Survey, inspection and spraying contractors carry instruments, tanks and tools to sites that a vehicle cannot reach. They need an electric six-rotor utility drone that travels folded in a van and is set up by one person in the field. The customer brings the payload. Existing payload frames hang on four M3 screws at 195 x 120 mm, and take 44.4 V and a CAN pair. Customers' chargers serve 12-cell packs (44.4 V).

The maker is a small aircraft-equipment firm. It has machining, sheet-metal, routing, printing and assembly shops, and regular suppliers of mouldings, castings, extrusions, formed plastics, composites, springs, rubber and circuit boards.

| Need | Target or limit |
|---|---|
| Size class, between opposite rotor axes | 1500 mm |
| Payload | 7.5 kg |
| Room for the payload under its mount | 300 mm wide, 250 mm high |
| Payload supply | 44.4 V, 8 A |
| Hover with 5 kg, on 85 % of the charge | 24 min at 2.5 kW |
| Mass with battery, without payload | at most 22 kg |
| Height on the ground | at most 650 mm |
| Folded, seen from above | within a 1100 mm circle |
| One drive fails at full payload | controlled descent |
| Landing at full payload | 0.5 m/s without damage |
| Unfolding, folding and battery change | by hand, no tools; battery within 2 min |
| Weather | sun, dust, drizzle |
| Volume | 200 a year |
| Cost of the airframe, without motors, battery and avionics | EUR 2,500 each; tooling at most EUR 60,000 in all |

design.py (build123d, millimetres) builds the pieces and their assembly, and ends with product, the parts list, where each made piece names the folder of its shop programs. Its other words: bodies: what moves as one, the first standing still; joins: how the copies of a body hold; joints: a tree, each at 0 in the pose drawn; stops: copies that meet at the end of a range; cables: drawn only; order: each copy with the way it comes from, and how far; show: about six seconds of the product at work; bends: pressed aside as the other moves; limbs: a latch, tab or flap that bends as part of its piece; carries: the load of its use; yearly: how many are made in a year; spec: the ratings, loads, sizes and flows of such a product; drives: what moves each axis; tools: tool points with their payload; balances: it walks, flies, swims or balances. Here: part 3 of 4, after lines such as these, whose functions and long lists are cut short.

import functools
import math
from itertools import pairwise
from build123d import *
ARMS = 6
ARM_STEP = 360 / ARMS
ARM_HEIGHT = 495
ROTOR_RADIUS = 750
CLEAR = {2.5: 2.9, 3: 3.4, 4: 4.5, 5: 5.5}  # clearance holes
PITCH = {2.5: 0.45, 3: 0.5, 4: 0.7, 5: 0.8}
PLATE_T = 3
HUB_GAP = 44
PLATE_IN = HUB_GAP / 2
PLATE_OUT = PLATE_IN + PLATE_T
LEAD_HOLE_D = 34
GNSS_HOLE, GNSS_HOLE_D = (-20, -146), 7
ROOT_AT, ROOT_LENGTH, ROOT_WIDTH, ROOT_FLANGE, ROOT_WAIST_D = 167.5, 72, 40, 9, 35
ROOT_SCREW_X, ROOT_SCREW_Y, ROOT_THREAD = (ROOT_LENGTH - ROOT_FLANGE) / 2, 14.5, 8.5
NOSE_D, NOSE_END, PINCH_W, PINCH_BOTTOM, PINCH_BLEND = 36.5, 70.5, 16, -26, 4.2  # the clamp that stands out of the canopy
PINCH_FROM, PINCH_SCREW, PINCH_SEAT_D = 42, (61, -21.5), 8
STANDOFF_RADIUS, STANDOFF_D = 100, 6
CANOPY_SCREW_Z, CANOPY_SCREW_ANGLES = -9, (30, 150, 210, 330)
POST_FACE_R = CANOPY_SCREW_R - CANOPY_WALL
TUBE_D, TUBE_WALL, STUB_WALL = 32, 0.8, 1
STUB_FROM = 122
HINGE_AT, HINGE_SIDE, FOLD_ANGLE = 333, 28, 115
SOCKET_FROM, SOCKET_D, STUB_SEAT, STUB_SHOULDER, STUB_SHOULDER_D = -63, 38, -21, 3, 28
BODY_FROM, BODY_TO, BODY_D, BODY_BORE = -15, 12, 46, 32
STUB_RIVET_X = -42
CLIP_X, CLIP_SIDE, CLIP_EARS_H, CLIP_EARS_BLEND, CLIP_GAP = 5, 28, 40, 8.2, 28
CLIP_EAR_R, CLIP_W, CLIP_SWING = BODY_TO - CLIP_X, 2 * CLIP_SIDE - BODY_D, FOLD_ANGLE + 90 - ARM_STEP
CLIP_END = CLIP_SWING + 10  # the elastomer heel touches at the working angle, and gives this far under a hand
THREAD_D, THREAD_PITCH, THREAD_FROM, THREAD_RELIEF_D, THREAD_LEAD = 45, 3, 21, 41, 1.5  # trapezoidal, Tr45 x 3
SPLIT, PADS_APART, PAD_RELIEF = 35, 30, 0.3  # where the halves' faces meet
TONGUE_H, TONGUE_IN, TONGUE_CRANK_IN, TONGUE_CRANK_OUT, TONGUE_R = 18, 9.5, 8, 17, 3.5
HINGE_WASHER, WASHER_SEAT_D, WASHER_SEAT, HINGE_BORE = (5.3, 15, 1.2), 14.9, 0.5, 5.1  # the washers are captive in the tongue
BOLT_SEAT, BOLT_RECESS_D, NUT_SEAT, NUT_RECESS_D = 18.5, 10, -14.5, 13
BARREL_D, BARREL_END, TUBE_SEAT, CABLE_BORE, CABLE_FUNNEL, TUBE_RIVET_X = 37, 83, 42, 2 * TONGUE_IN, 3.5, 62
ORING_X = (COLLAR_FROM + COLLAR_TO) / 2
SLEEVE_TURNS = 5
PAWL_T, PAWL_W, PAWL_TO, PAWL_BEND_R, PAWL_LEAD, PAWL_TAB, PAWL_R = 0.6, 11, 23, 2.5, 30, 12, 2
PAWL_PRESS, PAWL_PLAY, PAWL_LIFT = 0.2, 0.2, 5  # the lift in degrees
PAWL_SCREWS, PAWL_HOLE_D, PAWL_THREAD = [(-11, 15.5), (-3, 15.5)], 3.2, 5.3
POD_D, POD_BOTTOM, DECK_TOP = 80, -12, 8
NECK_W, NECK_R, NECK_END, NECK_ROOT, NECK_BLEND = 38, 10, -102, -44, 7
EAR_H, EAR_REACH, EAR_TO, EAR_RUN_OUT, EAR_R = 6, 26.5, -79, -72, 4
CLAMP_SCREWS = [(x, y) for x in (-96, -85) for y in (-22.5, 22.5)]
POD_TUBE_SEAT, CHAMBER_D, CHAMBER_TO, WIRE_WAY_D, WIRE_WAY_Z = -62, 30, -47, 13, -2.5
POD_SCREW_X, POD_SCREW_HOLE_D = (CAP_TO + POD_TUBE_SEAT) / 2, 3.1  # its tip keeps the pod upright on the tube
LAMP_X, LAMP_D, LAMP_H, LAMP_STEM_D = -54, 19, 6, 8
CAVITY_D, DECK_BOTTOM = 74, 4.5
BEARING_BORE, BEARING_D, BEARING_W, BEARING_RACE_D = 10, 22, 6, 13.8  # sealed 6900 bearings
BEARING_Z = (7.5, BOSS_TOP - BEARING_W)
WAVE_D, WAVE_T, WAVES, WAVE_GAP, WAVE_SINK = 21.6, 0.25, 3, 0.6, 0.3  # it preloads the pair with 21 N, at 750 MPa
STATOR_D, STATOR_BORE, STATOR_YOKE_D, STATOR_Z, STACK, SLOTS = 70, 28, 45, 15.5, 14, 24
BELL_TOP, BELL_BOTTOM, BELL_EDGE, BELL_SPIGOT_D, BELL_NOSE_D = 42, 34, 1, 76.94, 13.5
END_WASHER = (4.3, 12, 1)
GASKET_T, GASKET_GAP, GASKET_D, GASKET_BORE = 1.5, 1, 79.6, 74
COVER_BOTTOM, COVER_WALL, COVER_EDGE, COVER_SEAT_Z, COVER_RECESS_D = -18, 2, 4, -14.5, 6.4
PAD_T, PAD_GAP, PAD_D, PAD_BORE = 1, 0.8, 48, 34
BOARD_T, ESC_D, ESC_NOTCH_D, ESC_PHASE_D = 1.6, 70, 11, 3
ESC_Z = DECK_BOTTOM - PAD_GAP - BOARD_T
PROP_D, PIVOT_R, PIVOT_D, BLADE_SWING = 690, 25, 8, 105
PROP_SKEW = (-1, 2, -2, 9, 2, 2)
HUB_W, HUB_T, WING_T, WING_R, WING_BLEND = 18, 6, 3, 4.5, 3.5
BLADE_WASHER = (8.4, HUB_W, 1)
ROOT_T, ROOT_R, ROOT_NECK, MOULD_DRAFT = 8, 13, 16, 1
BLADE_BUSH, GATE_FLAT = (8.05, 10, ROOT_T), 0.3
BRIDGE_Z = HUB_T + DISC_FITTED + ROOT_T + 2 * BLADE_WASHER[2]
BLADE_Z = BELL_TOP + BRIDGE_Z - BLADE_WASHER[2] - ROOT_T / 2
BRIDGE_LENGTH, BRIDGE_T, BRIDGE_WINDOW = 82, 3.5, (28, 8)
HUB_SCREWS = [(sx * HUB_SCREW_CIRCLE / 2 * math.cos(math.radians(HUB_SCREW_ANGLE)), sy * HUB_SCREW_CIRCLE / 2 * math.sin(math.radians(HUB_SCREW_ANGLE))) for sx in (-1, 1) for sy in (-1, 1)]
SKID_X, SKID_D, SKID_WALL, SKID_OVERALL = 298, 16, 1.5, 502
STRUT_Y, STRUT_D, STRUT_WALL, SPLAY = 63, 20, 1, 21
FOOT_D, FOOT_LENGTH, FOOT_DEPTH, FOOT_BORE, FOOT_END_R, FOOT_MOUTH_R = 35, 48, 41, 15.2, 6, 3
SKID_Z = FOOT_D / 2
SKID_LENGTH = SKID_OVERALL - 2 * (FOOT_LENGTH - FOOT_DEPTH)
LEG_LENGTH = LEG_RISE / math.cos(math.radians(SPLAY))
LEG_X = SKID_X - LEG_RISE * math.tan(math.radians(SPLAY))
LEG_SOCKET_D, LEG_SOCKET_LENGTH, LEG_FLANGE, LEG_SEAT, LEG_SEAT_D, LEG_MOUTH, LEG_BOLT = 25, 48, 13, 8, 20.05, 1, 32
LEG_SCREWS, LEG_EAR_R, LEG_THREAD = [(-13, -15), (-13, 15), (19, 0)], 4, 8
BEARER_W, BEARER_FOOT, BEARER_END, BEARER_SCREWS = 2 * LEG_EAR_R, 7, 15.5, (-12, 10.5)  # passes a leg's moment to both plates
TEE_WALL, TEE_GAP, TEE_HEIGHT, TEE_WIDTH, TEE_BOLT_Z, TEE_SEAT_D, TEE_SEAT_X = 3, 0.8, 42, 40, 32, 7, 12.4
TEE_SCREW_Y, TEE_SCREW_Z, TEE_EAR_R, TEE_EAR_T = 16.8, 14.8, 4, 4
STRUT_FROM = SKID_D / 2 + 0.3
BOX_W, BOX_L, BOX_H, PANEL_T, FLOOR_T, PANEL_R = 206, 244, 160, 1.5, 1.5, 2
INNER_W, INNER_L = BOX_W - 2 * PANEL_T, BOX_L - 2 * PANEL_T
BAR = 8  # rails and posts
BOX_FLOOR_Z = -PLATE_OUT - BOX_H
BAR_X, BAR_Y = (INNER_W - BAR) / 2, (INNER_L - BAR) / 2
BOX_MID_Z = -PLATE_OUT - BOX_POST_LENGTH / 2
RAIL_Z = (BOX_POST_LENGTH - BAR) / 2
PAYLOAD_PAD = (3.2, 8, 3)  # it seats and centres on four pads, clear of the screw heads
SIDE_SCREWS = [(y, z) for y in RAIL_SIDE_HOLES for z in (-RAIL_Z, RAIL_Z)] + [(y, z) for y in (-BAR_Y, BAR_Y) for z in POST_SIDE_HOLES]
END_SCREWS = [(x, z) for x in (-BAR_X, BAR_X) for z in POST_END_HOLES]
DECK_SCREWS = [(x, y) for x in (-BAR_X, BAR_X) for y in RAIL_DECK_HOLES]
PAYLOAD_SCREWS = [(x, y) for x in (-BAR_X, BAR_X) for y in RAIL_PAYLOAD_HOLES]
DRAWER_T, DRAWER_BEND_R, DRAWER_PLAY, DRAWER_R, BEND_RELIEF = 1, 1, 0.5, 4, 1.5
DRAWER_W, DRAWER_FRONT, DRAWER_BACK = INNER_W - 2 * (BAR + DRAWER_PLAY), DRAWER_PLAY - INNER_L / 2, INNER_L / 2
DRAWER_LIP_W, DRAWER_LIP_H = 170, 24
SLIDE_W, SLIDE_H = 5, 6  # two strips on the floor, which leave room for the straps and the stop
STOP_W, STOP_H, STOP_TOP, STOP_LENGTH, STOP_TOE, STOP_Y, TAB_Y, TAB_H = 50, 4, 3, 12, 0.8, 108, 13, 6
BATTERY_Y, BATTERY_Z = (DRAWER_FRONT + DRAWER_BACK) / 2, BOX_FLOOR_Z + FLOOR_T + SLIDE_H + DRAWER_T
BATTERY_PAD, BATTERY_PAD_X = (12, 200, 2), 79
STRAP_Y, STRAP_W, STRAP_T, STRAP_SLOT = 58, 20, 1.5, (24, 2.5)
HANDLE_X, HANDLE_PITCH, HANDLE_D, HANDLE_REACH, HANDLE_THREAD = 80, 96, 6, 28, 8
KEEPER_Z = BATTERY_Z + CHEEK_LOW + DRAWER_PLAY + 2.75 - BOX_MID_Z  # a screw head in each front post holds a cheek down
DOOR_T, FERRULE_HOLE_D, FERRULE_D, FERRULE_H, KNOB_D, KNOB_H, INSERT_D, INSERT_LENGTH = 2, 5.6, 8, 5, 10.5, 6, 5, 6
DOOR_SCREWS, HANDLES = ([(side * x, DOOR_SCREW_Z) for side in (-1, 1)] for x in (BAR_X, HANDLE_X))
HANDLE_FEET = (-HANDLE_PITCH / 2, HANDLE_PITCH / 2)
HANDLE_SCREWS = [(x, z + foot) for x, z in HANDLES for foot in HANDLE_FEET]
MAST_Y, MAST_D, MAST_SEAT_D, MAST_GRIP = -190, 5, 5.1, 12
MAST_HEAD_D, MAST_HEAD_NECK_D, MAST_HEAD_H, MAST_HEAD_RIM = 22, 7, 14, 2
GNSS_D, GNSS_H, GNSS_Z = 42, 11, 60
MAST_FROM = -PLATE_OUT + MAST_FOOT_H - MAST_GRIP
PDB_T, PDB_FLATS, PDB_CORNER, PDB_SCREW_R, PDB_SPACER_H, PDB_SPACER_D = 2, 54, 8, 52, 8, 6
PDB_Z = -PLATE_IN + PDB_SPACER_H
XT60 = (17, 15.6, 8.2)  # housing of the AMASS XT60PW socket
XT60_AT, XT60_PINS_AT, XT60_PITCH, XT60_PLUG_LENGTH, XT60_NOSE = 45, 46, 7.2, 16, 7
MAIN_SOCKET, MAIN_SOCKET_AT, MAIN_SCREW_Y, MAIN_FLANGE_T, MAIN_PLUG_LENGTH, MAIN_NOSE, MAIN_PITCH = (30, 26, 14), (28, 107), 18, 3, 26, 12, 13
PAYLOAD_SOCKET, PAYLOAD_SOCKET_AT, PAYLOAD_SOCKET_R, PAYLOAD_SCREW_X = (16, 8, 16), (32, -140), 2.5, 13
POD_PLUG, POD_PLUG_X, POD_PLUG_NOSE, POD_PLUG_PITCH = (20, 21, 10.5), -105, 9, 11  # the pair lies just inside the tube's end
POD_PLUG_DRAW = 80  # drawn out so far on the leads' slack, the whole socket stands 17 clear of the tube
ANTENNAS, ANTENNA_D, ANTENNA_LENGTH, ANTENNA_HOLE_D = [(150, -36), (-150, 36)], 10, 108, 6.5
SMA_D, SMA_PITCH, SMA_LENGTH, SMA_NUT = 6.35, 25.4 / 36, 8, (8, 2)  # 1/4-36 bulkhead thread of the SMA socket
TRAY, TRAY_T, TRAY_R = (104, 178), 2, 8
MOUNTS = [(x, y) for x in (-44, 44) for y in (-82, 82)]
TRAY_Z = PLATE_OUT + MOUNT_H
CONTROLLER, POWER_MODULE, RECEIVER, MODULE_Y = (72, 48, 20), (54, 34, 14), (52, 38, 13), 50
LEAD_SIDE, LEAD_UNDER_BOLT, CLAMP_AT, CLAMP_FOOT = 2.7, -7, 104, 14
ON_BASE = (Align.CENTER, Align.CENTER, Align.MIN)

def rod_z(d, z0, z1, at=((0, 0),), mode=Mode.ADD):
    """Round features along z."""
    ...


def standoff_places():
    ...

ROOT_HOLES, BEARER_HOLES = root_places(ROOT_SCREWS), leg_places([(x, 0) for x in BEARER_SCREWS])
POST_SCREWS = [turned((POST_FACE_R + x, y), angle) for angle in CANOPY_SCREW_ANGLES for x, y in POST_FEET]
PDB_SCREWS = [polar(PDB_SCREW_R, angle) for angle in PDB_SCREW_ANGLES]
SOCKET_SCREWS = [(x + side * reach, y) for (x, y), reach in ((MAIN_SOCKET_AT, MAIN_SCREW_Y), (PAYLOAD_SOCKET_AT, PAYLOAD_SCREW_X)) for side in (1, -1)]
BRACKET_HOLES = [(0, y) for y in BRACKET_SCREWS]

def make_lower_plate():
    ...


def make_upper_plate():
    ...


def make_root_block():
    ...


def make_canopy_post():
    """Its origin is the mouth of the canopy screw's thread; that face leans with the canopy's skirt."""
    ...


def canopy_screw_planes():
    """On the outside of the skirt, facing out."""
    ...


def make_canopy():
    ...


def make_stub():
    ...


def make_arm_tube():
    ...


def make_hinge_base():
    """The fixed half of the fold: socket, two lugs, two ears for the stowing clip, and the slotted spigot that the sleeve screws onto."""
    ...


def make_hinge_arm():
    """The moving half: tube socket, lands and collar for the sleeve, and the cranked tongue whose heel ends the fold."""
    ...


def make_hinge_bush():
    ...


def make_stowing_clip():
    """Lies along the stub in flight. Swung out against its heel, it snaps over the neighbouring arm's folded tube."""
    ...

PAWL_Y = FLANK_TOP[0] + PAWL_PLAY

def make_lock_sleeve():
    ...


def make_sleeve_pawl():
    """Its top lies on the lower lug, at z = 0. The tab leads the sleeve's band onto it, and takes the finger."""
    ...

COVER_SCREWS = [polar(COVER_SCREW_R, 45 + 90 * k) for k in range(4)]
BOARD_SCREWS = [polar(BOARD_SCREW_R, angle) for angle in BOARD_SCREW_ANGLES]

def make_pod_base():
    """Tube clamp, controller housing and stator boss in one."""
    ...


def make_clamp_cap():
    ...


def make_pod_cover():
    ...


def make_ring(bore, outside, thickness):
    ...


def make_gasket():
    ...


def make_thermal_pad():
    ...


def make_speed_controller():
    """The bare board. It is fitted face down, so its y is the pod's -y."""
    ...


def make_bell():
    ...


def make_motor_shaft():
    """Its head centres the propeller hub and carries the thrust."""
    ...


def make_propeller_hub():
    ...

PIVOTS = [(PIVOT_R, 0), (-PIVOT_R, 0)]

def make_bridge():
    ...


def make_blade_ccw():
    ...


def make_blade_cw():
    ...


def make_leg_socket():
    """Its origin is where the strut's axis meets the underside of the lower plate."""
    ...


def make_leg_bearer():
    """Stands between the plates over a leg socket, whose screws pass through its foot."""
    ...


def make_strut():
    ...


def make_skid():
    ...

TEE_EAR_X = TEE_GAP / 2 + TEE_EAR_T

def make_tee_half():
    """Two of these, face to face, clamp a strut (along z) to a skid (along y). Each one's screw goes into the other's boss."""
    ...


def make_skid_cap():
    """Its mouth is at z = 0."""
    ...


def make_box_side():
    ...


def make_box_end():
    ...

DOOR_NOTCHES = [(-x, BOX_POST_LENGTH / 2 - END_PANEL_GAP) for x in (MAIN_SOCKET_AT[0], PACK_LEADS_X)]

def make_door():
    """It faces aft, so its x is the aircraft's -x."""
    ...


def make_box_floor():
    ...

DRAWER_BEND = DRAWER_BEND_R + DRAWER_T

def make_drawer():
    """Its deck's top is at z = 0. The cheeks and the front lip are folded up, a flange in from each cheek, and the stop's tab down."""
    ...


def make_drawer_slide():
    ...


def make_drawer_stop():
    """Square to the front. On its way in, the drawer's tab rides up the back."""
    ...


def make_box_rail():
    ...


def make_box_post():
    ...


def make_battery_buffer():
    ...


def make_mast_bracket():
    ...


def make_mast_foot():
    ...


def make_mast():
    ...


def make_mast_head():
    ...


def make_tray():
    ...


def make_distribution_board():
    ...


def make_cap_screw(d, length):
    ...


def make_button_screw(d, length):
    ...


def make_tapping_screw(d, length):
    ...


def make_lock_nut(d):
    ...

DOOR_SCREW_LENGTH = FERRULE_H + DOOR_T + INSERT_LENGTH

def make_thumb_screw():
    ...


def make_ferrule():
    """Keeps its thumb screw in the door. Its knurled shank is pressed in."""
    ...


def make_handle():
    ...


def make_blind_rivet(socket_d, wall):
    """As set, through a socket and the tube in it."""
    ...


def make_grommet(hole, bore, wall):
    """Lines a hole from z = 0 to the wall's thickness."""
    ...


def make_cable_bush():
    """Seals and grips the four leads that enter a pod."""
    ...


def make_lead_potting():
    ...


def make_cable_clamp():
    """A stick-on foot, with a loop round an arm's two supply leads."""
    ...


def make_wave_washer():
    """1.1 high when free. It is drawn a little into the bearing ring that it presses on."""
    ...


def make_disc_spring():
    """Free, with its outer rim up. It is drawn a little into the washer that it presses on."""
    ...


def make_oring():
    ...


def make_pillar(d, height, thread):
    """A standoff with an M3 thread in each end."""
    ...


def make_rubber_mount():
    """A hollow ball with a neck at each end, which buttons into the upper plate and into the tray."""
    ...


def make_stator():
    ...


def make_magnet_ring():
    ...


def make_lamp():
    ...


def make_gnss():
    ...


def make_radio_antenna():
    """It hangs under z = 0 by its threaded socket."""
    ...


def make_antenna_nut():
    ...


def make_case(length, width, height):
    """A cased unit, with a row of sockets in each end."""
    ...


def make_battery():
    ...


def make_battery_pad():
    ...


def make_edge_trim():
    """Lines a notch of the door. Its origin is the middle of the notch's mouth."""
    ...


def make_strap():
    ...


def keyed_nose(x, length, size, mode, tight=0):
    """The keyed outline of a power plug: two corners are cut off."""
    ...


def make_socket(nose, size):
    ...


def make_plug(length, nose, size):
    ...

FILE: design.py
def make_main_socket():
    length, width, height = MAIN_SOCKET
    with BuildPart() as socket:
        Box(*MAIN_SOCKET, align=ON_BASE)
        with BuildSketch():
            SlotCenterToCenter(2 * MAIN_SCREW_Y, 10, rotation=90)
        extrude(amount=MAIN_FLANGE_T)
        rod_z(CLEAR[3], 0, MAIN_FLANGE_T, [(0, -MAIN_SCREW_Y), (0, MAIN_SCREW_Y)], Mode.SUBTRACT)
        keyed_nose(length / 2, -MAIN_NOSE, MAIN_SOCKET, Mode.SUBTRACT)
    return socket.part


def make_payload_socket():
    """Its flange lies under the plate, and it opens downward."""
    length, width, height = PAYLOAD_SOCKET
    with BuildPart() as socket:
        with BuildSketch():
            SlotCenterToCenter(2 * PAYLOAD_SCREW_X, width + 2)
        extrude(amount=MAIN_FLANGE_T)
        with BuildSketch():
            RectangleRounded(length, width, PAYLOAD_SOCKET_R)
        extrude(amount=height)
        with BuildSketch() as mouth:
            Rectangle(length - 3, width - 3)
            chamfer(mouth.vertices().group_by(Axis.X)[0], width / 5)
        extrude(amount=height / 2, mode=Mode.SUBTRACT)
        rod_z(CLEAR[3], 0, MAIN_FLANGE_T, [(-PAYLOAD_SCREW_X, 0), (PAYLOAD_SCREW_X, 0)], Mode.SUBTRACT)
    return socket.part


# ================================================================ places
FLIP, TO_X, TO_Y, TO_FRONT = Rot(180, 0, 0), Rot(0, 90, 0), Rot(-90, 0, 0), Rot(90, 0, 0)  # where a piece's z points: down, +x, +y, -y
QUARTER = Rot(0, 0, 90)
HUB = Pos(0, 0, ARM_HEIGHT)
ARM = [HUB * Rot(0, 0, k * ARM_STEP) for k in range(ARMS)]
ROOT = [arm * Pos(ROOT_AT, 0, 0) for arm in ARM]
FOLD = [arm * Pos(HINGE_AT, 0, 0) for arm in ARM]
PIN = [fold * Pos(0, HINGE_SIDE, 0) for fold in FOLD]
CLIP = [fold * Pos(CLIP_X, -CLIP_SIDE, 0) * Rot(0, 0, 180) for fold in FOLD]
POD = [arm * Pos(ROTOR_RADIUS, 0, 0) for arm in ARM]
ROTOR = [pod * Rot(0, 0, 90 + skew) for pod, skew in zip(POD, PROP_SKEW)]
BLADE = [[rotor * Rot(0, 0, angle) * Pos(PIVOT_R, 0, 0) for angle in (0, 180)] for rotor in ROTOR]
SIDES = [Rot(0, 0, 0), Rot(0, 0, 180)]
LEG_TOP = [side * Pos(LEG_X, y, ARM_HEIGHT - PLATE_OUT) for side in SIDES for y in (-STRUT_Y, STRUT_Y)]
LEG = [side * Pos(SKID_X, y, SKID_Z) * Rot(0, -SPLAY, 0) for side in SIDES for y in (-STRUT_Y, STRUT_Y)]
SKID = [side * Pos(SKID_X, 0, SKID_Z) for side in SIDES]
BOX = HUB * Pos(0, 0, BOX_MID_Z)
BOX_SIDE = [BOX * side * Location(Plane.YZ.offset(INNER_W / 2)) for side in SIDES]
BOX_END = [BOX * side * Location(Plane.XZ.offset(INNER_L / 2)) for side in SIDES]
DOOR, FLOOR, DRAWER = BOX_END[1], HUB * Pos(0, 0, BOX_FLOOR_Z + FLOOR_T), HUB * Pos(0, 0, BATTERY_Z)
MAIN = HUB * Pos(*MAIN_SOCKET_AT, -PLATE_OUT) * Rot(0, 0, 90) * FLIP
MAST = HUB * Pos(0, MAST_Y, 0)
DECK = HUB * Pos(0, 0, TRAY_Z + TRAY_T)


def at(frame, points, z, way=Rot(0, 0, 0)):
    return [frame * Pos(x, y, z) * way for x, y in points]


def times(places, piece):
    return [place * piece for place in places]


if __name__ == "__main__":
    button = functools.cache(make_button_screw)
    cap_screw = functools.cache(make_cap_screw)
    nut = functools.cache(make_lock_nut)
    assembly = Compound(children=[
        HUB * Pos(0, 0, -PLATE_OUT) * make_lower_plate(),  # Lower plate-1
        HUB * Pos(0, 0, PLATE_IN) * make_upper_plate(),  # Upper plate-1
        *times(ROOT, make_root_block()),  # Root block
        *times(at(HUB, ROOT_HOLES, -PLATE_OUT, FLIP) + at(HUB, ROOT_HOLES, PLATE_OUT), button(4, 10)),  # Root screw
        *times(at(HUB, standoff_places(), -PLATE_IN), make_pillar(STANDOFF_D, HUB_GAP, 8)),  # Standoff
        *times(at(HUB, standoff_places(), -PLATE_OUT, FLIP) + at(HUB, standoff_places(), PLATE_OUT), button(3, 8)),  # Standoff screw
        *times([HUB * Rot(0, 0, angle) * Pos(POST_FACE_R, 0, CANOPY_SCREW_Z) for angle in CANOPY_SCREW_ANGLES], make_canopy_post()),  # Canopy post
        *times(at(HUB, POST_SCREWS, -PLATE_OUT, FLIP), button(3, 8)),  # Post screw
        HUB * make_canopy(),  # Canopy-1
        *times([HUB * place for place in canopy_screw_planes()], button(3, 8)),  # Canopy screw
        *times([arm * Pos(STUB_FROM, 0, 0) for arm in ARM], make_stub()),  # Stub
        *times([root * Pos(-ROOT_SCREW_X, ROOT_WIDTH / 2, 0) * TO_Y for root in ROOT], cap_screw(4, 50)),  # Stub bolt

        *times([root * Pos(-ROOT_SCREW_X, -ROOT_WIDTH / 2, 0) * TO_FRONT for root in ROOT], nut(4)),  # Stub nut
        *times([root * Pos(PINCH_SCREW[0], PINCH_W / 2, PINCH_SCREW[1]) * TO_Y for root in ROOT], cap_screw(4, 16)),  # Pinch screw
        *times(FOLD, make_hinge_base()),  # Hinge base
        *times(CLIP, make_stowing_clip()),  # Stowing clip
        *times([clip * Pos(0, 0, CLIP_EARS_H / 2) for clip in CLIP], button(4, 40)),  # Clip screw
        *times([fold * way * Pos(STUB_RIVET_X, 0, SOCKET_D / 2) for fold in FOLD for way in (Pos(), FLIP)], make_blind_rivet(SOCKET_D, STUB_WALL)),  # Stub rivet
        *times(FOLD, make_hinge_arm()),  # Hinge arm
        *times([pin * way * Pos(0, 0, TONGUE_H / 2 - WASHER_SEAT) for pin in PIN for way in (Pos(), FLIP)], make_ring(*HINGE_WASHER)),  # Hinge washer
        *times([pin * Pos(0, 0, NUT_SEAT) for pin in PIN], make_hinge_bush()),  # Hinge bush
        *times([pin * Pos(0, 0, BOLT_SEAT) for pin in PIN], cap_screw(5, 40)),  # Hinge bolt
        *times([pin * Pos(0, 0, NUT_SEAT) * FLIP for pin in PIN], nut(5)),  # Hinge nut
        *times([fold * Pos(ORING_X, 0, 0) * TO_X for fold in FOLD], make_oring()),  # Sleeve O-ring
        *times(FOLD, make_lock_sleeve()),  # Lock sleeve
        *times([fold * Pos(0, 0, -BODY_D / 2) for fold in FOLD], make_sleeve_pawl()),  # Sleeve pawl
        *times([place for fold in FOLD for place in at(fold, PAWL_SCREWS, -BODY_D / 2 - PAWL_T, FLIP)], button(3, 5)),  # Pawl screw
        *times([fold * Pos(TUBE_SEAT, 0, 0) for fold in FOLD], make_arm_tube()),  # Arm tube
        *times([fold * way * Pos(TUBE_RIVET_X, 0, BARREL_D / 2) for fold in FOLD for way in (Pos(), FLIP)], make_blind_rivet(BARREL_D, TUBE_WALL)),  # Tube rivet
        *times([pod * Pos(POD_PLUG_X - POD_PLUG[0], 0, -POD_PLUG[2] / 2) for pod in POD], make_socket(POD_PLUG_NOSE, POD_PLUG)),  # Pod socket
        *times([pod * Pos(POD_PLUG_X, 0, -POD_PLUG[2] / 2) for pod in POD], make_plug(POD_PLUG[0], POD_PLUG_NOSE, POD_PLUG)),  # Pod plug
        *times(POD, make_pod_base()),  # Pod base
        *times(POD, make_clamp_cap()),  # Clamp cap
        *times([place for pod in POD for place in at(pod, CLAMP_SCREWS, EAR_H)], cap_screw(3, 12)),  # Clamp screw
        *times([pod * Pos(POD_SCREW_X, 0, NECK_W / 2) for pod in POD], button(3, 5)),  # Pod screw
        *times([pod * Pos(CHAMBER_TO, 0, WIRE_WAY_Z) for pod in POD], make_cable_bush()),  # Cable bush
        *times([pod * Pos(0, 0, DECK_BOTTOM) for pod in POD], make_lead_potting()),  # Lead potting
        *times([pod * Pos(LAMP_X, 0, -NECK_W / 2) for pod in POD], make_lamp()),  # Navigation lamp
        *times([pod * Pos(0, 0, z) for pod in POD for z in BEARING_Z], make_ring(BEARING_RACE_D + 0.2, BEARING_D, BEARING_W)),  # Bearing outer ring
        *times([pod * Pos(0, 0, z) for pod in POD for z in BEARING_Z], make_ring(BEARING_BORE, BEARING_RACE_D, BEARING_W)),  # Bearing inner ring
        *times([pod * Pos(0, 0, BEARING_Z[1] - WAVE_GAP) for pod in POD], make_wave_washer()),  # Wave washer
        *times([pod * Pos(0, 0, STATOR_Z) for pod in POD], make_stator()),  # Motor stator
        *times(ROTOR, make_magnet_ring()),  # Motor rotor
        *times(ROTOR, make_bell()),  # Bell
        *times(ROTOR, make_motor_shaft()),  # Motor shaft
        *times([pod * Pos(0, 0, BEARING_Z[0]) * FLIP for pod in POD], make_ring(*END_WASHER)),  # Shaft washer
        *times([pod * Pos(0, 0, BEARING_Z[0] - END_WASHER[2]) * FLIP for pod in POD], button(4, 8)),  # Shaft screw
        *times([pod * Pos(0, 0, DECK_BOTTOM - PAD_T) for pod in POD], make_thermal_pad()),  # Thermal pad
        *times([pod * Pos(0, 0, ESC_Z + BOARD_T) * FLIP for pod in POD], make_speed_controller()),  # Speed controller
        *times([place for pod in POD for place in at(pod, BOARD_SCREWS, ESC_Z, FLIP)], button(2.5, 6)),  # Board screw
        *times([pod * Pos(0, 0, POD_BOTTOM - GASKET_T) for pod in POD], make_gasket()),  # Gasket
        *times(POD, make_pod_cover()),  # Pod cover
        *times([place for pod in POD for place in at(pod, COVER_SCREWS, COVER_SEAT_Z, FLIP)], button(3, 8)),  # Cover screw
        *times([rotor * Pos(0, 0, BELL_TOP) for rotor in ROTOR], make_propeller_hub()),  # Propeller hub
        *times([place for rotor in ROTOR for place in at(rotor, HUB_SCREWS, BELL_TOP + WING_T)], cap_screw(3, 10)),  # Hub screw
        *times([place for rotor in ROTOR for place in at(rotor, PIVOTS, BELL_TOP + HUB_T)], make_disc_spring()),  # Blade spring
        *times([blade * Pos(0, 0, BLADE_Z - ROOT_T / 2) for pair in BLADE for blade in pair], make_ring(*BLADE_BUSH)),  # Blade bush
        *times([blade * Pos(0, 0, BLADE_Z) * way * Pos(0, 0, ROOT_T / 2) for pair in BLADE for blade in pair for way in (FLIP, Pos())], make_ring(*BLADE_WASHER)),  # Blade washer
        *times([blade * Pos(0, 0, BLADE_Z) for pair in BLADE[0::2] for blade in pair], make_blade_ccw()),  # Blade CCW
        *times([blade * Pos(0, 0, BLADE_Z) for pair in BLADE[1::2] for blade in pair], make_blade_cw()),  # Blade CW
        *times([rotor * Pos(0, 0, BELL_TOP + BRIDGE_Z) for rotor in ROTOR], make_bridge()),  # Bridge
        *times([place for rotor in ROTOR for place in at(rotor, PIVOTS, BELL_TOP + BRIDGE_Z + BRIDGE_T)], cap_screw(4, 16)),  # Blade screw
        *times(LEG_TOP, make_leg_socket()),  # Leg socket
        *times([place for top in LEG_TOP for place in at(top, LEG_SCREWS, PLATE_T + BEARER_FOOT)], cap_screw(3, 16)),  # Leg screw
        *times([top * Pos(0, 0, PLATE_T) for top in LEG_TOP], make_leg_bearer()),  # Leg bearer
        *times(at(HUB, BEARER_HOLES, PLATE_OUT), button(4, 10)),  # Bearer screw
        *times([leg * Pos(0, 0, STRUT_FROM) for leg in LEG], make_strut()),  # Strut
        *times([leg * Rot(0, 0, 180 * (k % 2)) * Pos(0, -LEG_SOCKET_D / 2, LEG_LENGTH - LEG_BOLT) * TO_FRONT for k, leg in enumerate(LEG)], button(3, 30)),  # Strut bolt
        *times([leg * Rot(0, 0, 180 * (k % 2)) * Pos(0, LEG_SOCKET_D / 2, LEG_LENGTH - LEG_BOLT) * TO_Y for k, leg in enumerate(LEG)], nut(3)),  # Strut nut
        *times([leg * side for leg in LEG for side in SIDES], make_tee_half()),  # Tee half
        *times([leg * Pos(TEE_SEAT_X, 0, TEE_BOLT_Z) * TO_X for leg in LEG], button(3, 30)),  # Tee bolt
        *times([leg * side * Pos(TEE_EAR_X, TEE_SCREW_Y, TEE_SCREW_Z) * TO_X for leg in LEG for side in SIDES], make_tapping_screw(2.9, 13)),  # Tee screw
        *times([leg * SIDES[1] * Pos(TEE_SEAT_X, 0, TEE_BOLT_Z) * TO_X for leg in LEG], nut(3)),  # Tee nut
        *times([skid * Rot(0, -SPLAY, 0) * TO_Y * Pos(0, 0, -SKID_LENGTH / 2) for skid in SKID], make_skid()),  # Skid
        *times([skid * way * Pos(0, 0, SKID_OVERALL / 2 - FOOT_LENGTH) for skid in SKID for way in (TO_FRONT, TO_Y)], make_skid_cap()),  # Skid cap
        *times([BOX * Pos(x, 0, z) * TO_Y for z in (RAIL_Z, -RAIL_Z) for x in (BAR_X, -BAR_X)], make_box_rail()),  # Box rail
        *times([BOX * Pos(x, y, 0) for x in (BAR_X, -BAR_X) for y in (-BAR_Y, BAR_Y)], make_box_post()),  # Box post
        *times(BOX_SIDE, make_box_side()),  # Box side
        BOX_END[0] * make_box_end(),  # Box end-1
        HUB * Pos(0, 0, BOX_FLOOR_Z) * make_box_floor(),  # Box floor-1
        *times([place for side in BOX_SIDE for place in at(side, SIDE_SCREWS, PANEL_T)] + at(BOX_END[0], END_SCREWS, PANEL_T), button(3, 8)),  # Panel screw
        *times(at(HUB, DECK_SCREWS, -PLATE_IN) + at(HUB, DECK_SCREWS, BOX_FLOOR_Z, FLIP), button(3, 10)),  # Rail screw
        *times(at(HUB, PAYLOAD_SCREWS, BOX_FLOOR_Z, FLIP), make_ring(*PAYLOAD_PAD)),  # Payload pad
        *times([BOX * Pos(side * (BAR_X - BAR / 2), -BAR_Y, KEEPER_Z) * Rot(0, -side * 90, 0) for side in (1, -1)], cap_screw(3, 6)),  # Keeper screw
        *times(at(DOOR, DOOR_SCREWS, 0, FLIP), make_ring(3, INSERT_D, INSERT_LENGTH)),  # Door insert
        *times(at(FLOOR, [(side * (BAR_X - (BAR + SLIDE_W) / 2), BATTERY_Y) for side in (1, -1)], SLIDE_H / 2, QUARTER), make_drawer_slide()),  # Drawer slide
        FLOOR * Pos(0, STOP_Y, 0) * make_drawer_stop(),  # Drawer stop-1
        DRAWER * make_drawer(),  # Drawer-1
        DOOR * make_door(),  # Door-1
        *times(at(DOOR, DOOR_SCREWS, DOOR_T), make_ferrule()),  # Door ferrule
        *times(at(DOOR, DOOR_SCREWS, DOOR_T + FERRULE_H), make_thumb_screw()),  # Door screw
        *times(at(DOOR, HANDLES, DOOR_T, QUARTER), make_handle()),  # Handle
        *times(at(DOOR, HANDLE_SCREWS, -DRAWER_T, FLIP), button(3, 8)),  # Handle screw
        *times([DRAWER * Pos(0, DRAWER_FRONT + DRAWER_T, (DRAWER_LIP_H + DRAWER_BEND) / 2) * TO_Y] + at(DOOR, HANDLES, -DRAWER_T, FLIP * QUARTER), make_battery_buffer()),  # Battery buffer
        DOOR * Pos(*DOOR_NOTCHES[1], 0) * make_edge_trim(),  # Edge trim-1
        *times([DRAWER * Pos(side * BATTERY_PAD_X, 0, 0) for side in (1, -1)], make_battery_pad()),  # Battery pad
        DRAWER * Pos(0, BATTERY_Y, BATTERY_PAD[2]) * make_battery(),  # Battery-1
        *times([DRAWER * Pos(0, y, 0) for y in (-STRAP_Y, STRAP_Y)], make_strap()),  # Battery strap
        MAIN * make_main_socket(),  # Main socket-1
        MAIN * Pos(MAIN_SOCKET[0] / 2, 0, 0) * make_plug(MAIN_PLUG_LENGTH, MAIN_NOSE, MAIN_SOCKET),  # Battery plug-1
        HUB * Pos(*PAYLOAD_SOCKET_AT, -PLATE_OUT - MAIN_FLANGE_T) * make_payload_socket(),  # Payload socket-1
        *times(at(HUB, SOCKET_SCREWS, -PLATE_OUT - MAIN_FLANGE_T, FLIP) + at(HUB, BRACKET_HOLES, -PLATE_OUT - PLATE_T, FLIP), button(3, 12)),  # Plate bolt
        *times(at(HUB, SOCKET_SCREWS + BRACKET_HOLES, -PLATE_IN), nut(3)),  # Plate nut
        *times(at(HUB, PDB_SCREWS, -PLATE_IN), make_ring(3.2, PDB_SPACER_D, PDB_SPACER_H)),  # Board spacer
        HUB * Pos(0, 0, PDB_Z) * make_distribution_board(),  # Distribution board-1
        *times(at(HUB, PDB_SCREWS, -PLATE_OUT, FLIP), button(3, 20)),  # Board bolt
        *times(at(HUB, PDB_SCREWS, PDB_Z + PDB_T), nut(3)),  # Board nut
        *times([arm * Pos(XT60_AT, 0, PDB_Z + PDB_T) for arm in ARM], make_socket(XT60_NOSE, XT60)),  # Arm socket
        *times([arm * Pos(XT60_AT + XT60[0], 0, PDB_Z + PDB_T) for arm in ARM], make_plug(XT60_PLUG_LENGTH, XT60_NOSE, XT60)),  # Arm plug
        *times([arm * Pos(CLAMP_AT, 0, -PLATE_IN) for arm in ARM], make_cable_clamp()),  # Cable clamp
        HUB * Pos(0, 0, -PLATE_OUT) * make_grommet(LEAD_HOLE_D, LEAD_HOLE_D - 4, PLATE_T),  # Lead grommet-1
        HUB * Pos(*GNSS_HOLE, -PLATE_OUT) * make_grommet(GNSS_HOLE_D, GNSS_HOLE_D - 3, PLATE_T),  # Antenna grommet-1
        *times(at(HUB, MOUNTS, PLATE_OUT), make_rubber_mount()),  # Rubber mount
        HUB * Pos(0, 0, TRAY_Z) * make_tray(),  # Tray-1
        DECK * make_case(*CONTROLLER),  # Flight controller-1
        DECK * Pos(0, MODULE_Y, 0) * make_case(*POWER_MODULE),  # Power module-1
        DECK * Pos(0, -MODULE_Y, 0) * make_case(*RECEIVER),  # Radio receiver-1
        *times(at(HUB, ANTENNAS, -PLATE_OUT), make_radio_antenna()),  # Radio antenna
        *times(at(HUB, ANTENNAS, -PLATE_IN), make_antenna_nut()),  # Antenna nut
        MAST * Pos(0, 0, -PLATE_OUT - PLATE_T) * make_mast_bracket(),  # Mast bracket-1
        MAST * Pos(0, 0, -PLATE_OUT) * make_mast_foot(),  # Mast foot-1
        MAST * Pos(0, 0, -PLATE_OUT - PLATE_T) * FLIP * button(4, 10),  # Mast screw-1
        MAST * Pos(0, 0, MAST_FROM) * make_mast(),  # Mast-1
        MAST * Pos(0, 0, GNSS_Z - MAST_HEAD_H) * make_mast_head(),  # Mast head-1
        MAST * Pos(0, 0, GNSS_Z) * make_gnss(),  # GNSS antenna-1
    ])


# ================================================================ product
def made(name, material, finish, **more):
    return name, {"folder": name.lower().replace(" ", "_"), "material": material, "finish": finish, **more}


def bought(name, what, finish="stainless steel", **more):
    return name, {"bought": what, "finish": finish, **more}


def thread(male, d, pitch, start, end):
    return {"male": male, "d": d, "pitch": pitch, "from": list(start), "to": list(end)}


def end_threads(height, depth):
    return [thread(False, 3, PITCH[3], (0, 0, 0), (0, 0, depth)), thread(False, 3, PITCH[3], (0, 0, height), (0, 0, height - depth))]


ALLOY, HARD_ALLOY = "aluminium 6061-T6", "aluminium 7075-T6"
LAMINATE = "phenolic laminate"
NYLON = "PA6-GF30"
ANODISED, CARBON, TUBE_GREY, BLACK = "#24252a anodised", "#1b1b1a plastic", "#2e3036 anodised", "black plastic"
PANEL_SCREW = "captive panel screw M3 with a knurled knob, for a 5.6 mm hole"

PIECES = dict([
    made("Lower plate", LAMINATE, CARBON), made("Upper plate", LAMINATE, CARBON), made("Root block", ALLOY, ANODISED),
    made("Canopy post", ALLOY, ANODISED), made("Canopy", "ASA", "#e9eef5 plastic"), made("Stub", ALLOY, TUBE_GREY), made("Arm tube", ALLOY, TUBE_GREY),
    made("Hinge base", ALLOY, ANODISED), made("Lock sleeve", ALLOY, "#34363c anodised"), made("Stowing clip", "TPU", "#222327 plastic"),  # a hard grade, 64 Shore D
    made("Sleeve pawl", "stainless spring steel 301", "blackened steel", flexible=True),
    made("Hinge arm", HARD_ALLOY, ANODISED), made("Pod base", ALLOY, ANODISED), made("Clamp cap", "aluminium 6063-T6", ANODISED), made("Pod cover", NYLON, BLACK),
    made("Gasket", "foam", "black foam"), made("Thermal pad", "silicone", "grey rubber"),  # closed-cell silicone sponge, and a ceramic-filled gap pad
    made("Speed controller", "FR4", "green"), made("Leg bearer", ALLOY, ANODISED),
    made("Bell", ALLOY, ANODISED), made("Motor shaft", "stainless steel 420", "stainless steel"), made("Hinge bush", HARD_ALLOY, ANODISED),
    made("Propeller hub", HARD_ALLOY, ANODISED), made("Bridge", HARD_ALLOY, ANODISED), made("Blade CCW", NYLON, "#3a3c40 plastic"), made("Blade CW", NYLON, "#3a3c40 plastic"),
    made("Leg socket", ALLOY, "#1a1a1c anodised"), made("Strut", HARD_ALLOY, TUBE_GREY), made("Skid", HARD_ALLOY, TUBE_GREY), made("Tee half", NYLON, BLACK),
    made("Skid cap", "rubber EPDM", "#2a2b2e rubber"), made("Box rail", ALLOY, ANODISED), made("Box post", ALLOY, ANODISED), made("Box side", LAMINATE, CARBON),
    made("Box end", LAMINATE, CARBON), made("Box floor", LAMINATE, CARBON), made("Battery buffer", "foam", "black foam"), made("Distribution board", "FR4", "black"),
    made("Drawer", "aluminium 5052-H32", ANODISED), made("Door", LAMINATE, CARBON), made("Drawer slide", LAMINATE, CARBON), made("Drawer stop", LAMINATE, CARBON),
    made("Tray", LAMINATE, CARBON), made("Mast bracket", HARD_ALLOY, ANODISED), made("Mast foot", ALLOY, ANODISED),
    made("Mast", HARD_ALLOY, TUBE_GREY),
    made("Mast head", ALLOY, ANODISED),
    *[bought(name, size) for size, names in {
        "ISO7380 M2.5x6": ["Board screw"], "ISO4762 M3x6": ["Keeper screw"], "ISO7380 M3x10": ["Rail screw"], "ISO7380 M3x12": ["Plate bolt"], "ISO7380 M3x20": ["Board bolt"],
        "ISO7380 M3x8": ["Standoff screw", "Post screw", "Canopy screw", "Handle screw", "Panel screw"], "ISO7380 M3x30": ["Strut bolt", "Tee bolt"],
        "ISO7380 M4x10": ["Root screw", "Bearer screw", "Mast screw"], "ISO4762 M3x10": ["Hub screw"], "ISO4762 M3x12": ["Clamp screw"], "TAPPING 2.9x13": ["Tee screw"],
        "ISO4762 M3x16": ["Leg screw"], "ISO4762 M4x16": ["Blade screw", "Pinch screw"], "ISO7380 M4x40": ["Clip screw"], "ISO4762 M4x50": ["Stub bolt"],
        "ISO7380 M3x5": ["Pod screw", "Pawl screw"], "ISO7380 M4x8": ["Shaft screw"],
        "ISO10511 M3": ["Strut nut", "Tee nut", "Plate nut", "Board nut"], "ISO10511 M4": ["Stub nut"], "ISO7040 M5": ["Hinge nut"],
        "BEARING 6900": ["Bearing outer ring", "Bearing inner ring"]}.items() for name in names],
    bought("Hinge bolt", "ISO4762 M5x40", "zinc steel"),  # class 12.9
    bought("Cover screw", "sealing screw ISO 7380 M3 x 8 with an O-ring in its head, A2", material="stainless steel 304", threads=[thread(True, 3, PITCH[3], (0, 0, 0), (0, 0, -8))]),
    bought("Wave washer", "wave spring washer 17 x 21.6 x 0.25 for a 22 mm bearing, three waves, 1.1 free", material="stainless spring steel 301", flexible=True),
    bought("Lead potting", "two-part potting resin", BLACK, material="resin"),
    bought("Hinge washer", "large nylon washer DIN 9021 M5", BLACK, material="PA6"), bought("Sleeve O-ring", "ORING 37.5x2.5", "black rubber"),
    bought("Blade washer", "nylon washer 8.4 x 18 x 1", BLACK, material="PA6"),
    bought("Blade spring", "disc spring DIN 2093 C 16, 16 x 8.2 x 0.4, 0.9 free", material="stainless spring steel 301", flexible=True),
    bought("Blade bush", "knurled brass bush for moulding in, 8 x 10 x 8", "brass", material="brass C360"),
    bought("Shaft washer", "large washer DIN 9021 M4, A2", material="stainless steel 304"),
    *[bought(name, "sealed blind rivet 3.2 x 9.5, black aluminium", ANODISED, material="aluminium 5052-H32", grams=0.3, set=True)
      for name in ("Stub rivet", "Tube rivet")],
    *[bought(name, what, "black rubber", material="rubber EPDM") for name, what in (
        ("Cable bush", "split rubber sealing insert for four leads, 13 x 10"), ("Lead grommet", "rubber grommet for a 34 mm hole"), ("Antenna grommet", "rubber grommet for a 7 mm hole"),
        ("Edge trim", "rubber edge grommet strip for 2 mm sheet"), ("Battery pad", "self-adhesive non-slip rubber strip 12 x 2"))],
    bought("Cable clamp", "self-adhesive nylon cable clamp, 14 mm foot", BLACK, material="PA6"),
    bought("Door screw", PANEL_SCREW, BLACK, grams=3, threads=[thread(True, 3, PITCH[3], (0, 0, -FERRULE_H), (0, 0, -DOOR_SCREW_LENGTH))]),
    bought("Door ferrule", PANEL_SCREW, grams=1),
    bought("Door insert", "key-locking thread insert M3 in M5 x 6, A2", material="stainless steel 304",
           threads=[thread(male, d, PITCH[d], (0, 0, 0), (0, 0, INSERT_LENGTH)) for male, d in ((True, INSERT_D), (False, 3))]),
    bought("Handle", "aluminium bow handle, 96 between its M3 threads", ANODISED, material=ALLOY,
           threads=[thread(False, 3, PITCH[3], (x, 0, 0), (x, 0, HANDLE_THREAD)) for x in HANDLE_FEET]),
    bought("Payload pad", "aluminium spacer 3.2 x 8 x 3", ANODISED, material=ALLOY),
    bought("Standoff", "round aluminium standoff M3 x 44, 6 across", "#b02020 anodised", material=ALLOY, grams=3, threads=end_threads(HUB_GAP, 8)),
    bought("Rubber mount", "hollow silicone damper ball 14 x 12 for 7 mm holes, 0.8 N/mm", "black rubber", material="silicone"),
    bought("Board spacer", "nylon spacer 3.2 x 6 x 8", BLACK, material="PA6"),
    *[bought(name, "frameless outrunner motor 7014, 24N28P, 130 rpm/V, 44.4 V 48 A 2200 W", finish, grams=grams)
      for name, finish, grams in (("Motor stator", "copper", 235), ("Motor rotor", ANODISED, 125))],
    bought("Navigation lamp", "sealed LED navigation lamp 19 mm, 12 V 0.5 W", "#c8ccd4 plastic", grams=3),
    bought("Battery", "lithium polymer smart battery 12S 44.4 V 27 Ah 15C with protection board and thermistor", "#30343a plastic", grams=6000),
    bought("Battery strap", "hook-and-loop strap 20 x 700", "black fabric", material="fabric", grams=14),
    bought("Main socket", "anti-spark panel socket QS8-S, 300 A peak", BLACK, grams=28), bought("Battery plug", "anti-spark plug QS8-S, 300 A peak", BLACK, grams=24),
    bought("Payload socket", "panel socket XT30 (2+2) with two signal pins, 15 A", BLACK, grams=4),
    bought("Pod socket", "cable socket XT90 (2+2) with two signal pins, 90 A peak", BLACK, grams=7), bought("Pod plug", "plug XT90 (2+2) with two signal pins, 90 A peak", BLACK, grams=6),
    bought("Arm socket", "board socket XT60PW, 60 A peak", "#e0b020 plastic", grams=4), bought("Arm plug", "plug XT60H, 60 A peak", "#e0b020 plastic", grams=4),
    bought("Flight controller", "flight controller with two inertial units and barometer, 5 V 3 W", ANODISED, grams=87),
    bought("Power module", "power module with voltage sensing, 12S in, 5 V 3 A out", ANODISED, grams=40),
    bought("Radio receiver", "radio and telemetry receiver 2.4 GHz, 5 V 1 W", "#404652 plastic", grams=22),
    bought("Radio antenna", "dipole antenna 2.4 GHz, 108 mm, on an SMA bulkhead socket", BLACK, grams=10, threads=[thread(True, SMA_D, SMA_PITCH, (0, 0, 0), (0, 0, SMA_LENGTH))]),
    bought("Antenna nut", "SMA bulkhead nut 1/4-36", "brass", material="brass C360", threads=[thread(False, SMA_D, SMA_PITCH, (0, 0, 0), (0, 0, SMA_NUT[1]))]),
    bought("GNSS antenna", "GNSS receiver with compass, 42 mm, 5 V 0.3 W", "#3c3840 plastic", grams=24),
])

EACH_ARM = range(1, ARMS + 1)


def some(name, k, count=1):
    """The k-th set of so many copies."""
    return [f"{name}-{(k - 1) * count + n}" for n in range(1, count + 1)]


def one(name, k=1):
    return f"{name}-{k}"


def blades(k):
    return some("Blade CCW" if k % 2 else "Blade CW", (k + 1) // 2, 2)


def point(frame, *xyz):
    return [round(v, 3) for v in (frame * Pos(*xyz)).position]


def heading(frame, *xyz):
    return [round(v, 6) for v in ((frame * Pos(*xyz)).position - frame.position).normalized()]


UP, DOWN, FORE, AFT = [0, 0, 1], [0, 0, -1], [0, -1, 0], [0, 1, 0]
BODIES, JOINS, JOINTS, LIMBS, STOPS, DRIVES = {"frame": [one("Lower plate")]}, [], [], [], [], []


def stowed(k):
    """Before arm k folds, its sleeve is backed off, its blades are laid along it and the next arm's clip is swung out."""
    skew = PROP_SKEW[k - 1]
    return {f"sleeve {k}": 360 * SLEEVE_TURNS, f"blade {k}a": 84 - skew, f"blade {k}b": -84 - skew, f"clip {k % ARMS + 1}": CLIP_SWING}

for k in EACH_ARM:
    arm, fold, pod, following = ARM[k - 1], FOLD[k - 1], POD[k - 1], k % ARMS + 1
    BODIES[f"arm {k}"] = [
        *[one(name, k) for name in ("Hinge arm", "Sleeve O-ring", "Arm tube", "Pod base", "Clamp cap", "Pod screw", "Cable bush", "Navigation lamp", "Motor stator",
            "Lead potting", "Thermal pad", "Speed controller", "Gasket", "Pod cover", "Wave washer", "Pod socket", "Pod plug")],
        *some("Hinge washer", k, 2), *some("Tube rivet", k, 2), *some("Clamp screw", k, 4), *some("Bearing outer ring", k, 2), *some("Board screw", k, 3), *some("Cover screw", k, 4)]
    BODIES[f"sleeve {k}"] = [one("Lock sleeve", k)]
    BODIES[f"clip {k}"] = [one("Stowing clip", k)]
    BODIES[f"rotor {k}"] = [
        *[one(name, k) for name in ("Bell", "Motor rotor", "Motor shaft", "Shaft washer", "Shaft screw", "Propeller hub", "Bridge")],
        *some("Bearing inner ring", k, 2), *some("Hub screw", k, 4), *some("Blade spring", k, 2), *some("Blade washer", k, 4), *some("Blade screw", k, 2)]
    JOINS += [[one(a, k), one(b, k), how] for a, b, how in (
        ("Stub", "Root block", "clamp"), ("Stub", "Hinge base", "glue"), ("Arm tube", "Hinge arm", "glue"), ("Arm tube", "Pod base", "clamp"),
        ("Arm tube", "Clamp cap", "clamp"),
        ("Lead potting", "Pod base", "glue"), ("Cable bush", "Pod base", "press"), ("Navigation lamp", "Pod base", "glue"),
        ("Motor stator", "Pod base", "glue"), ("Motor rotor", "Bell", "glue"), ("Motor shaft", "Bell", "press"), ("Arm plug", "Arm socket", "press"),
        ("Pod plug", "Pod socket", "press"))]
    JOINS += [[some("Bearing outer ring", k, 2)[0], one("Pod base", k), "glue"]]
    # The blind rivets are set with a puller, and the plugs hold by their sprung contacts
    JOINS += [[copy, one(seat, k), how] for name, seat, how in (
        ("Stub rivet", "Stub", "stake"), ("Tube rivet", "Arm tube", "stake"), ("Hinge washer", "Hinge arm", "press"),
        ("Bearing inner ring", "Motor shaft", "press")) for copy in some(name, k, 2)]
    JOINS += [[one("Arm socket", k), one("Distribution board"), "solder"], [one("Cable clamp", k), one("Lower plate"), "glue"]]  # its foot is self-adhesive
    JOINTS += [
        {"name": f"fold {k}", "type": "hinge", "on": "frame", "moves": f"arm {k}", "at": point(PIN[k - 1], 0, 0, 0), "axis": UP, "range": [0, FOLD_ANGLE],
         "after": {**stowed(k), **stowed(following), f"fold {following}": 88}, "holds_by": [some("Hinge washer", k, 2)[0], one("Hinge base", k)]},
        {"name": f"sleeve {k}", "type": "screw", "on": f"arm {k}", "moves": f"sleeve {k}", "at": point(fold, SPLIT, 0, 0), "axis": heading(arm, 1, 0, 0), "pitch": THREAD_PITCH,
         "range": [0, 360 * SLEEVE_TURNS], "after": {f"pawl {k}": PAWL_LIFT}, "comes_out": True, "holds_by": [one("Sleeve pawl", k), one("Lock sleeve", k)]},
        {"name": f"clip {k}", "type": "hinge", "on": "frame", "moves": f"clip {k}", "at": point(CLIP[k - 1], 0, 0, 0), "axis": UP, "range": [0, CLIP_END],
         "holds_by": [one("Stowing clip", k), one("Hinge base", k)]},
        {"name": f"rotor {k}", "type": "hinge", "on": f"arm {k}", "moves": f"rotor {k}", "at": point(pod, 0, 0, STATOR_Z), "axis": UP}]
    LIMBS += [{"name": f"pawl {k}", "of": one("Sleeve pawl", k), "box": [[0, 0, -PAWL_TAB], [2 * PAWL_TO, HINGE_SIDE, PAWL_T]],
               "at": point(fold, 0, PAWL_Y, -BODY_D / 2 - PAWL_T), "axis": heading(arm, 0, 1, 0), "range": [0, PAWL_LIFT]}]
    STOPS += [{"joint": f"fold {k}", "at": end, "between": [one("Hinge arm", k), one("Hinge base", k)]} for end in (0, FOLD_ANGLE)]
    STOPS += [{"joint": f"clip {k}", "at": end, "between": [one("Stowing clip", k), one("Hinge base", k)]} for end in (0, CLIP_END)]
    STOPS += [{"joint": f"sleeve {k}", "at": 0, "between": [one("Lock sleeve", k), one("Hinge arm", k)]}]
    DRIVES += [{"joint": f"rotor {k}", "by": [one("Motor stator", k), one("Motor rotor", k)], "rated": 1.8, "peak": 3.4, "speed": 4750 * 6, "brake": False}]
    for letter, blade, bush, pivot, washer in zip("ab", blades(k), some("Blade bush", k, 2), BLADE[k - 1], some("Blade washer", k, 4)[1::2]):
        name = f"blade {k}{letter}"
        BODIES[name] = [blade, bush]
        JOINS += [[blade, bush, "overmould"]]
        JOINTS += [{"name": name, "type": "hinge", "on": f"rotor {k}", "moves": name, "at": point(pivot, 0, 0, BLADE_Z), "axis": UP,
            "range": [-BLADE_SWING, BLADE_SWING], "holds_by": [washer, blade]}]
        STOPS += [{"joint": name, "at": end, "between": [blade, one("Propeller hub", k)]} for end in (-BLADE_SWING, BLADE_SWING)]

for k in range(1, len(LEG) + 1):
    skid = one("Skid", (k + 1) // 2)
    JOINS += [[half, tube, "clamp"] for half in some("Tee half", k, 2) for tube in (skid, one("Strut", k))]
    JOINS += [[one("Skid cap", k), skid, "press"]]
JOINS += [[copy, one("Box floor"), "glue"] for copy in some("Payload pad", 1, 4) + some("Drawer slide", 1, 2) + [one("Drawer stop")]]
JOINS += [[one("Drawer slide", k), one("Box rail", k + 2), "glue"] for k in (1, 2)]
JOINS += [[pad, one("Drawer"), "glue"] for pad in some("Battery pad", 1, 2) + some("Battery buffer", 1, 3)] + [[one("Edge trim"), one("Door"), "glue"]]
JOINS += [[ferrule, one("Door"), "press"] for ferrule in some("Door ferrule", 1, 2)]
JOINS += [[mount, one(plate), "snap"] for mount in some("Rubber mount", 1, 4) for plate in ("Upper plate", "Tray")]
JOINS += [[one(name), one("Tray"), "glue"] for name in ("Flight controller", "Power module", "Radio receiver")]  # double-sided foam tape
JOINS += [[one(a), one(b), how] for a, b, how in (("Mast", "Mast foot", "glue"), ("Mast", "Mast head", "glue"), ("GNSS antenna", "Mast head", "glue"),
    ("Battery plug", "Main socket", "press"))]
JOINS += [[one(name), one("Lower plate"), "snap"] for name in ("Lead grommet", "Antenna grommet")]
JOINS += [[one("Battery strap", k), one("Battery"), "tie"] for k in (1, 2)]  # drawn tight and shut by hook and loop


# ---- Order of assembly. Every screw in a metal thread goes in with medium thread locker, except those of door and canopy; every nut has a nylon insert.
# The hinge nut is tightened until the unlocked arm needs 1.5 N m to swing. The blade screws are tightened to 2.5 N m against their posts.
# The sleeve's thread, shoulder and O-ring are greased. Each bell is balanced with its magnet ring to G 6.3 by dabs of resin;
# blades are paired to 0.1 g, and each propeller is balanced on its hub.
def put(copies, way=None, travel=40, **more):
    step = {"put": [copies] if isinstance(copies, str) else list(copies), **more}
    return step | {"from": way, "travel": travel} if way else step


def group(name, *steps):
    return {"group": name, "steps": list(steps)}


def root_steps(k):
    out, left, right = (heading(ARM[k - 1], *way) for way in ((1, 0, 0), (0, 1, 0), (0, -1, 0)))
    top, bottom = some("Stub rivet", k, 2)
    return [
        group(f"root {k}", put(one("Root block", k)), put(one("Stub", k), out, 130), put([one("Stub bolt", k), one("Pinch screw", k)], left, 60),
              put(one("Stub nut", k), right, 20), put(one("Hinge base", k), out, 60), put(top, UP, 20), put(bottom, DOWN, 20),
              put(one("Stowing clip", k), right, 25), put(one("Clip screw", k), UP, 50)),
        put(f"@root {k}", UP, 60)]


def arm_steps(k):
    """The leads are drawn in from the tube's end, hub plug first. The pod is built and tried with its own short leads,
    and plugged in outside the tube; as it is pushed on, the coil draws the plugs in."""
    out = heading(ARM[k - 1], 1, 0, 0)
    lower, upper = zip(some("Bearing outer ring", k, 2), some("Bearing inner ring", k, 2))
    (top, bottom), (over, under) = some("Tube rivet", k, 2), some("Hinge washer", k, 2)
    return [
        group(f"rotor {k}", put(one("Bell", k)), put(one("Motor shaft", k), UP, 45), put(one("Motor rotor", k), DOWN), put(upper, DOWN)),
        group(f"pod {k}", put(one("Pod base", k)), put(one("Cable bush", k), heading(ARM[k - 1], -1, 0, 0), 70), put(one("Motor stator", k), UP),
              put(one("Lead potting", k), in_place="poured"), put(one("Wave washer", k), UP, 20), put(f"@rotor {k}", UP, 45), put(lower, DOWN),
              put(one("Shaft washer", k), DOWN), put(one("Shaft screw", k), DOWN), put(one("Thermal pad", k), DOWN), put(one("Speed controller", k), DOWN),
              put(some("Board screw", k, 3), DOWN), put(one("Navigation lamp", k), DOWN, 20), put(one("Gasket", k), DOWN, 20), put(one("Pod cover", k), DOWN, 20),
              put(some("Cover screw", k, 4), DOWN, 20)),
        # The O-ring is stretched over the collar
        group(f"arm {k}", put(one("Hinge arm", k)), put(one("Sleeve O-ring", k), in_place="opened"), put(one("Arm tube", k), out, 60),
              put([top, over], UP, 20), put([bottom, under], DOWN, 20)),
        put(f"@arm {k}", out, 70), put(one("Hinge bush", k), DOWN, 25), put(one("Hinge bolt", k), UP, 60), put(one("Hinge nut", k), DOWN, 25),
        put(one("Lock sleeve", k), path=[[reach * v for v in out] for reach in (SLEEVE_TURNS * THREAD_PITCH, 330)], lead=THREAD_PITCH, at=point(FOLD[k - 1], 0, 0, 0)),
        put(one("Sleeve pawl", k), DOWN, 20), put(some("Pawl screw", k, 2), DOWN, 20),
        put(one("Arm plug", k), path=[[12 * v for v in out], [0, 0, 50]]),
        group(f"pod plug {k}", put(one("Pod socket", k)), put(one("Pod plug", k), out, 15)), put(f"@pod plug {k}", out, POD_PLUG_DRAW),
        put(f"@pod {k}", out, 60), put(one("Clamp cap", k), UP), put(some("Clamp screw", k, 4), UP), put(one("Pod screw", k), UP, 20)]


def propeller_steps(k):
    washers, pair = some("Blade washer", k, 4), [f"blade {k}{letter}" for letter in "ab"]
    return [*[group(name, put(bush), put(blade, UP, 20)) for name, blade, bush in zip(pair, blades(k), some("Blade bush", k, 2))],
            put(one("Propeller hub", k), UP), put(some("Hub screw", k, 4), UP), put(some("Blade spring", k, 2), UP), put(washers[0::2], UP),
            *[put(f"@{name}", UP) for name in pair], put(washers[1::2], UP), put(one("Bridge", k), UP), put(some("Blade screw", k, 2), UP)]


def gear_steps(s):
    """Each strut is bolted into its socket by itself; the tees then close round struts and skid."""
    legs = (2 * s - 1, 2 * s)
    out, inward, down, fore, aft = (heading(LEG[2 * s - 1], *way) for way in ((1, 0, 0), (-1, 0, 0), (0, 0, -1), (0, -1, 0), (0, 1, 0)))
    halves, screws = some("Tee half", s, 4), some("Tee screw", s, 4)
    return [
        *[step for k, head, tail in zip(legs, (fore, aft), (aft, fore))
          for step in (put(one("Strut", k), down, 60), put(one("Strut bolt", k), head), put(one("Strut nut", k), tail, 15))],
        put(halves[1::2], inward), put(one("Skid", s), out), put(halves[0::2], out),
        put(some("Tee bolt", s, 2) + screws[0::2], out, 50), put(some("Tee nut", s, 2) + screws[1::2], inward, 25),
        put(one("Skid cap", legs[0]), fore, 50), put(one("Skid cap", legs[1]), aft, 50)]


def wall_steps(s):
    out, inward = heading(SIDES[s - 1], 1, 0, 0), heading(SIDES[s - 1], -1, 0, 0)
    return group(f"wall {s}", put(one("Box side", s)), put(some("Box post", s, 2), inward, 20), put([one("Box rail", s), one("Box rail", s + 2)], inward, 20),
        put(some("Panel screw", s, 12), out, 20), put(one("Keeper screw", s), inward, 20), put(one("Door insert", s), AFT, 20))


ORDER = [
    put(one("Lower plate")), put([one("Lead grommet"), one("Antenna grommet")] + some("Cable clamp", 1, ARMS), UP, 20),
    *[step for k in EACH_ARM for step in root_steps(k)], put(some("Root screw", 1, 24), DOWN),
    put(some("Standoff", 1, 6) + some("Canopy post", 1, 4), UP, 60), put(some("Standoff screw", 1, 6) + some("Post screw", 1, 8), DOWN),
    put(some("Leg socket", 1, 4), DOWN), put(some("Leg bearer", 1, 4), UP, 60), put(some("Leg screw", 1, 12), UP, 60),
    put([one("Main socket"), one("Payload socket"), one("Mast bracket")], DOWN), put(some("Plate bolt", 1, 6), DOWN), put(some("Plate nut", 1, 6), UP, 60),
    group("power board", put(one("Distribution board")), put(some("Arm socket", 1, 6), UP, 20)),
    put(some("Board bolt", 1, 3), DOWN), put(some("Board spacer", 1, 3), UP, 60), put("@power board", UP, 60), put(some("Board nut", 1, 3), UP, 60),
    wall_steps(1), wall_steps(2),
    group("box", put(one("Box floor")), put("@wall 1", [1, 0, 0]), put("@wall 2", [-1, 0, 0]), put(some("Rail screw", 2, 8) + some("Payload pad", 1, 4), DOWN, 20),
        put(some("Drawer slide", 1, 2), AFT, 250), put(one("Drawer stop"), UP, 20), put(one("Box end"), FORE), put(some("Panel screw", 7, 4), FORE, 20)),
    put("@box", DOWN, 70), put(some("Rail screw", 1, 8), UP, 60),
    *gear_steps(1), *gear_steps(2), put(some("Radio antenna", 1, 2), DOWN, 20), put(some("Antenna nut", 1, 2), UP, 60),
    *[step for k in EACH_ARM for step in arm_steps(k)],
    group("top", put(one("Upper plate")), put(some("Rubber mount", 1, 4), UP, 20)),
    put("@top", UP), put(some("Root screw", 2, 24) + some("Standoff screw", 2, 6) + some("Bearer screw", 1, 8), UP), put(one("Tray"), UP),
    put([one("Flight controller"), one("Power module"), one("Radio receiver")], UP),
    group("mast", put(one("Mast foot")), put(one("Mast"), UP, 20), put(one("Mast head"), UP, 20), put(one("GNSS antenna"), UP, 20)), put("@mast", UP, 100),
    put(one("Mast screw"), DOWN),
    group("door", put(one("Door")), put(some("Door ferrule", 1, 2) + some("Door screw", 1, 2), AFT, 20), put(one("Edge trim"), UP, 25)),
    group("drawer", put(one("Drawer")), put("@door", AFT), put(some("Handle", 1, 2), AFT), put(some("Handle screw", 1, 4) + some("Battery buffer", 1, 3)[1:], FORE, 20),
        put(one("Battery buffer"), AFT, 20), put(some("Battery pad", 1, 2), UP), put(one("Battery"), UP, 160), put(some("Battery strap", 1, 2), in_place="threaded")),
    put("@drawer", path=[[0, STOP_Y - TAB_Y - 1, 0], [0, 0, STOP_H], [0, 170, 0]]),
    *[step for k in EACH_ARM for step in propeller_steps(k)],
    put(one("Canopy"), UP, 130), *[put(one("Canopy screw", k), heading(place, 0, 0, 1), 20) for k, place in enumerate(canopy_screw_planes(), 1)],
    put(one("Battery plug"), AFT, 60),
]
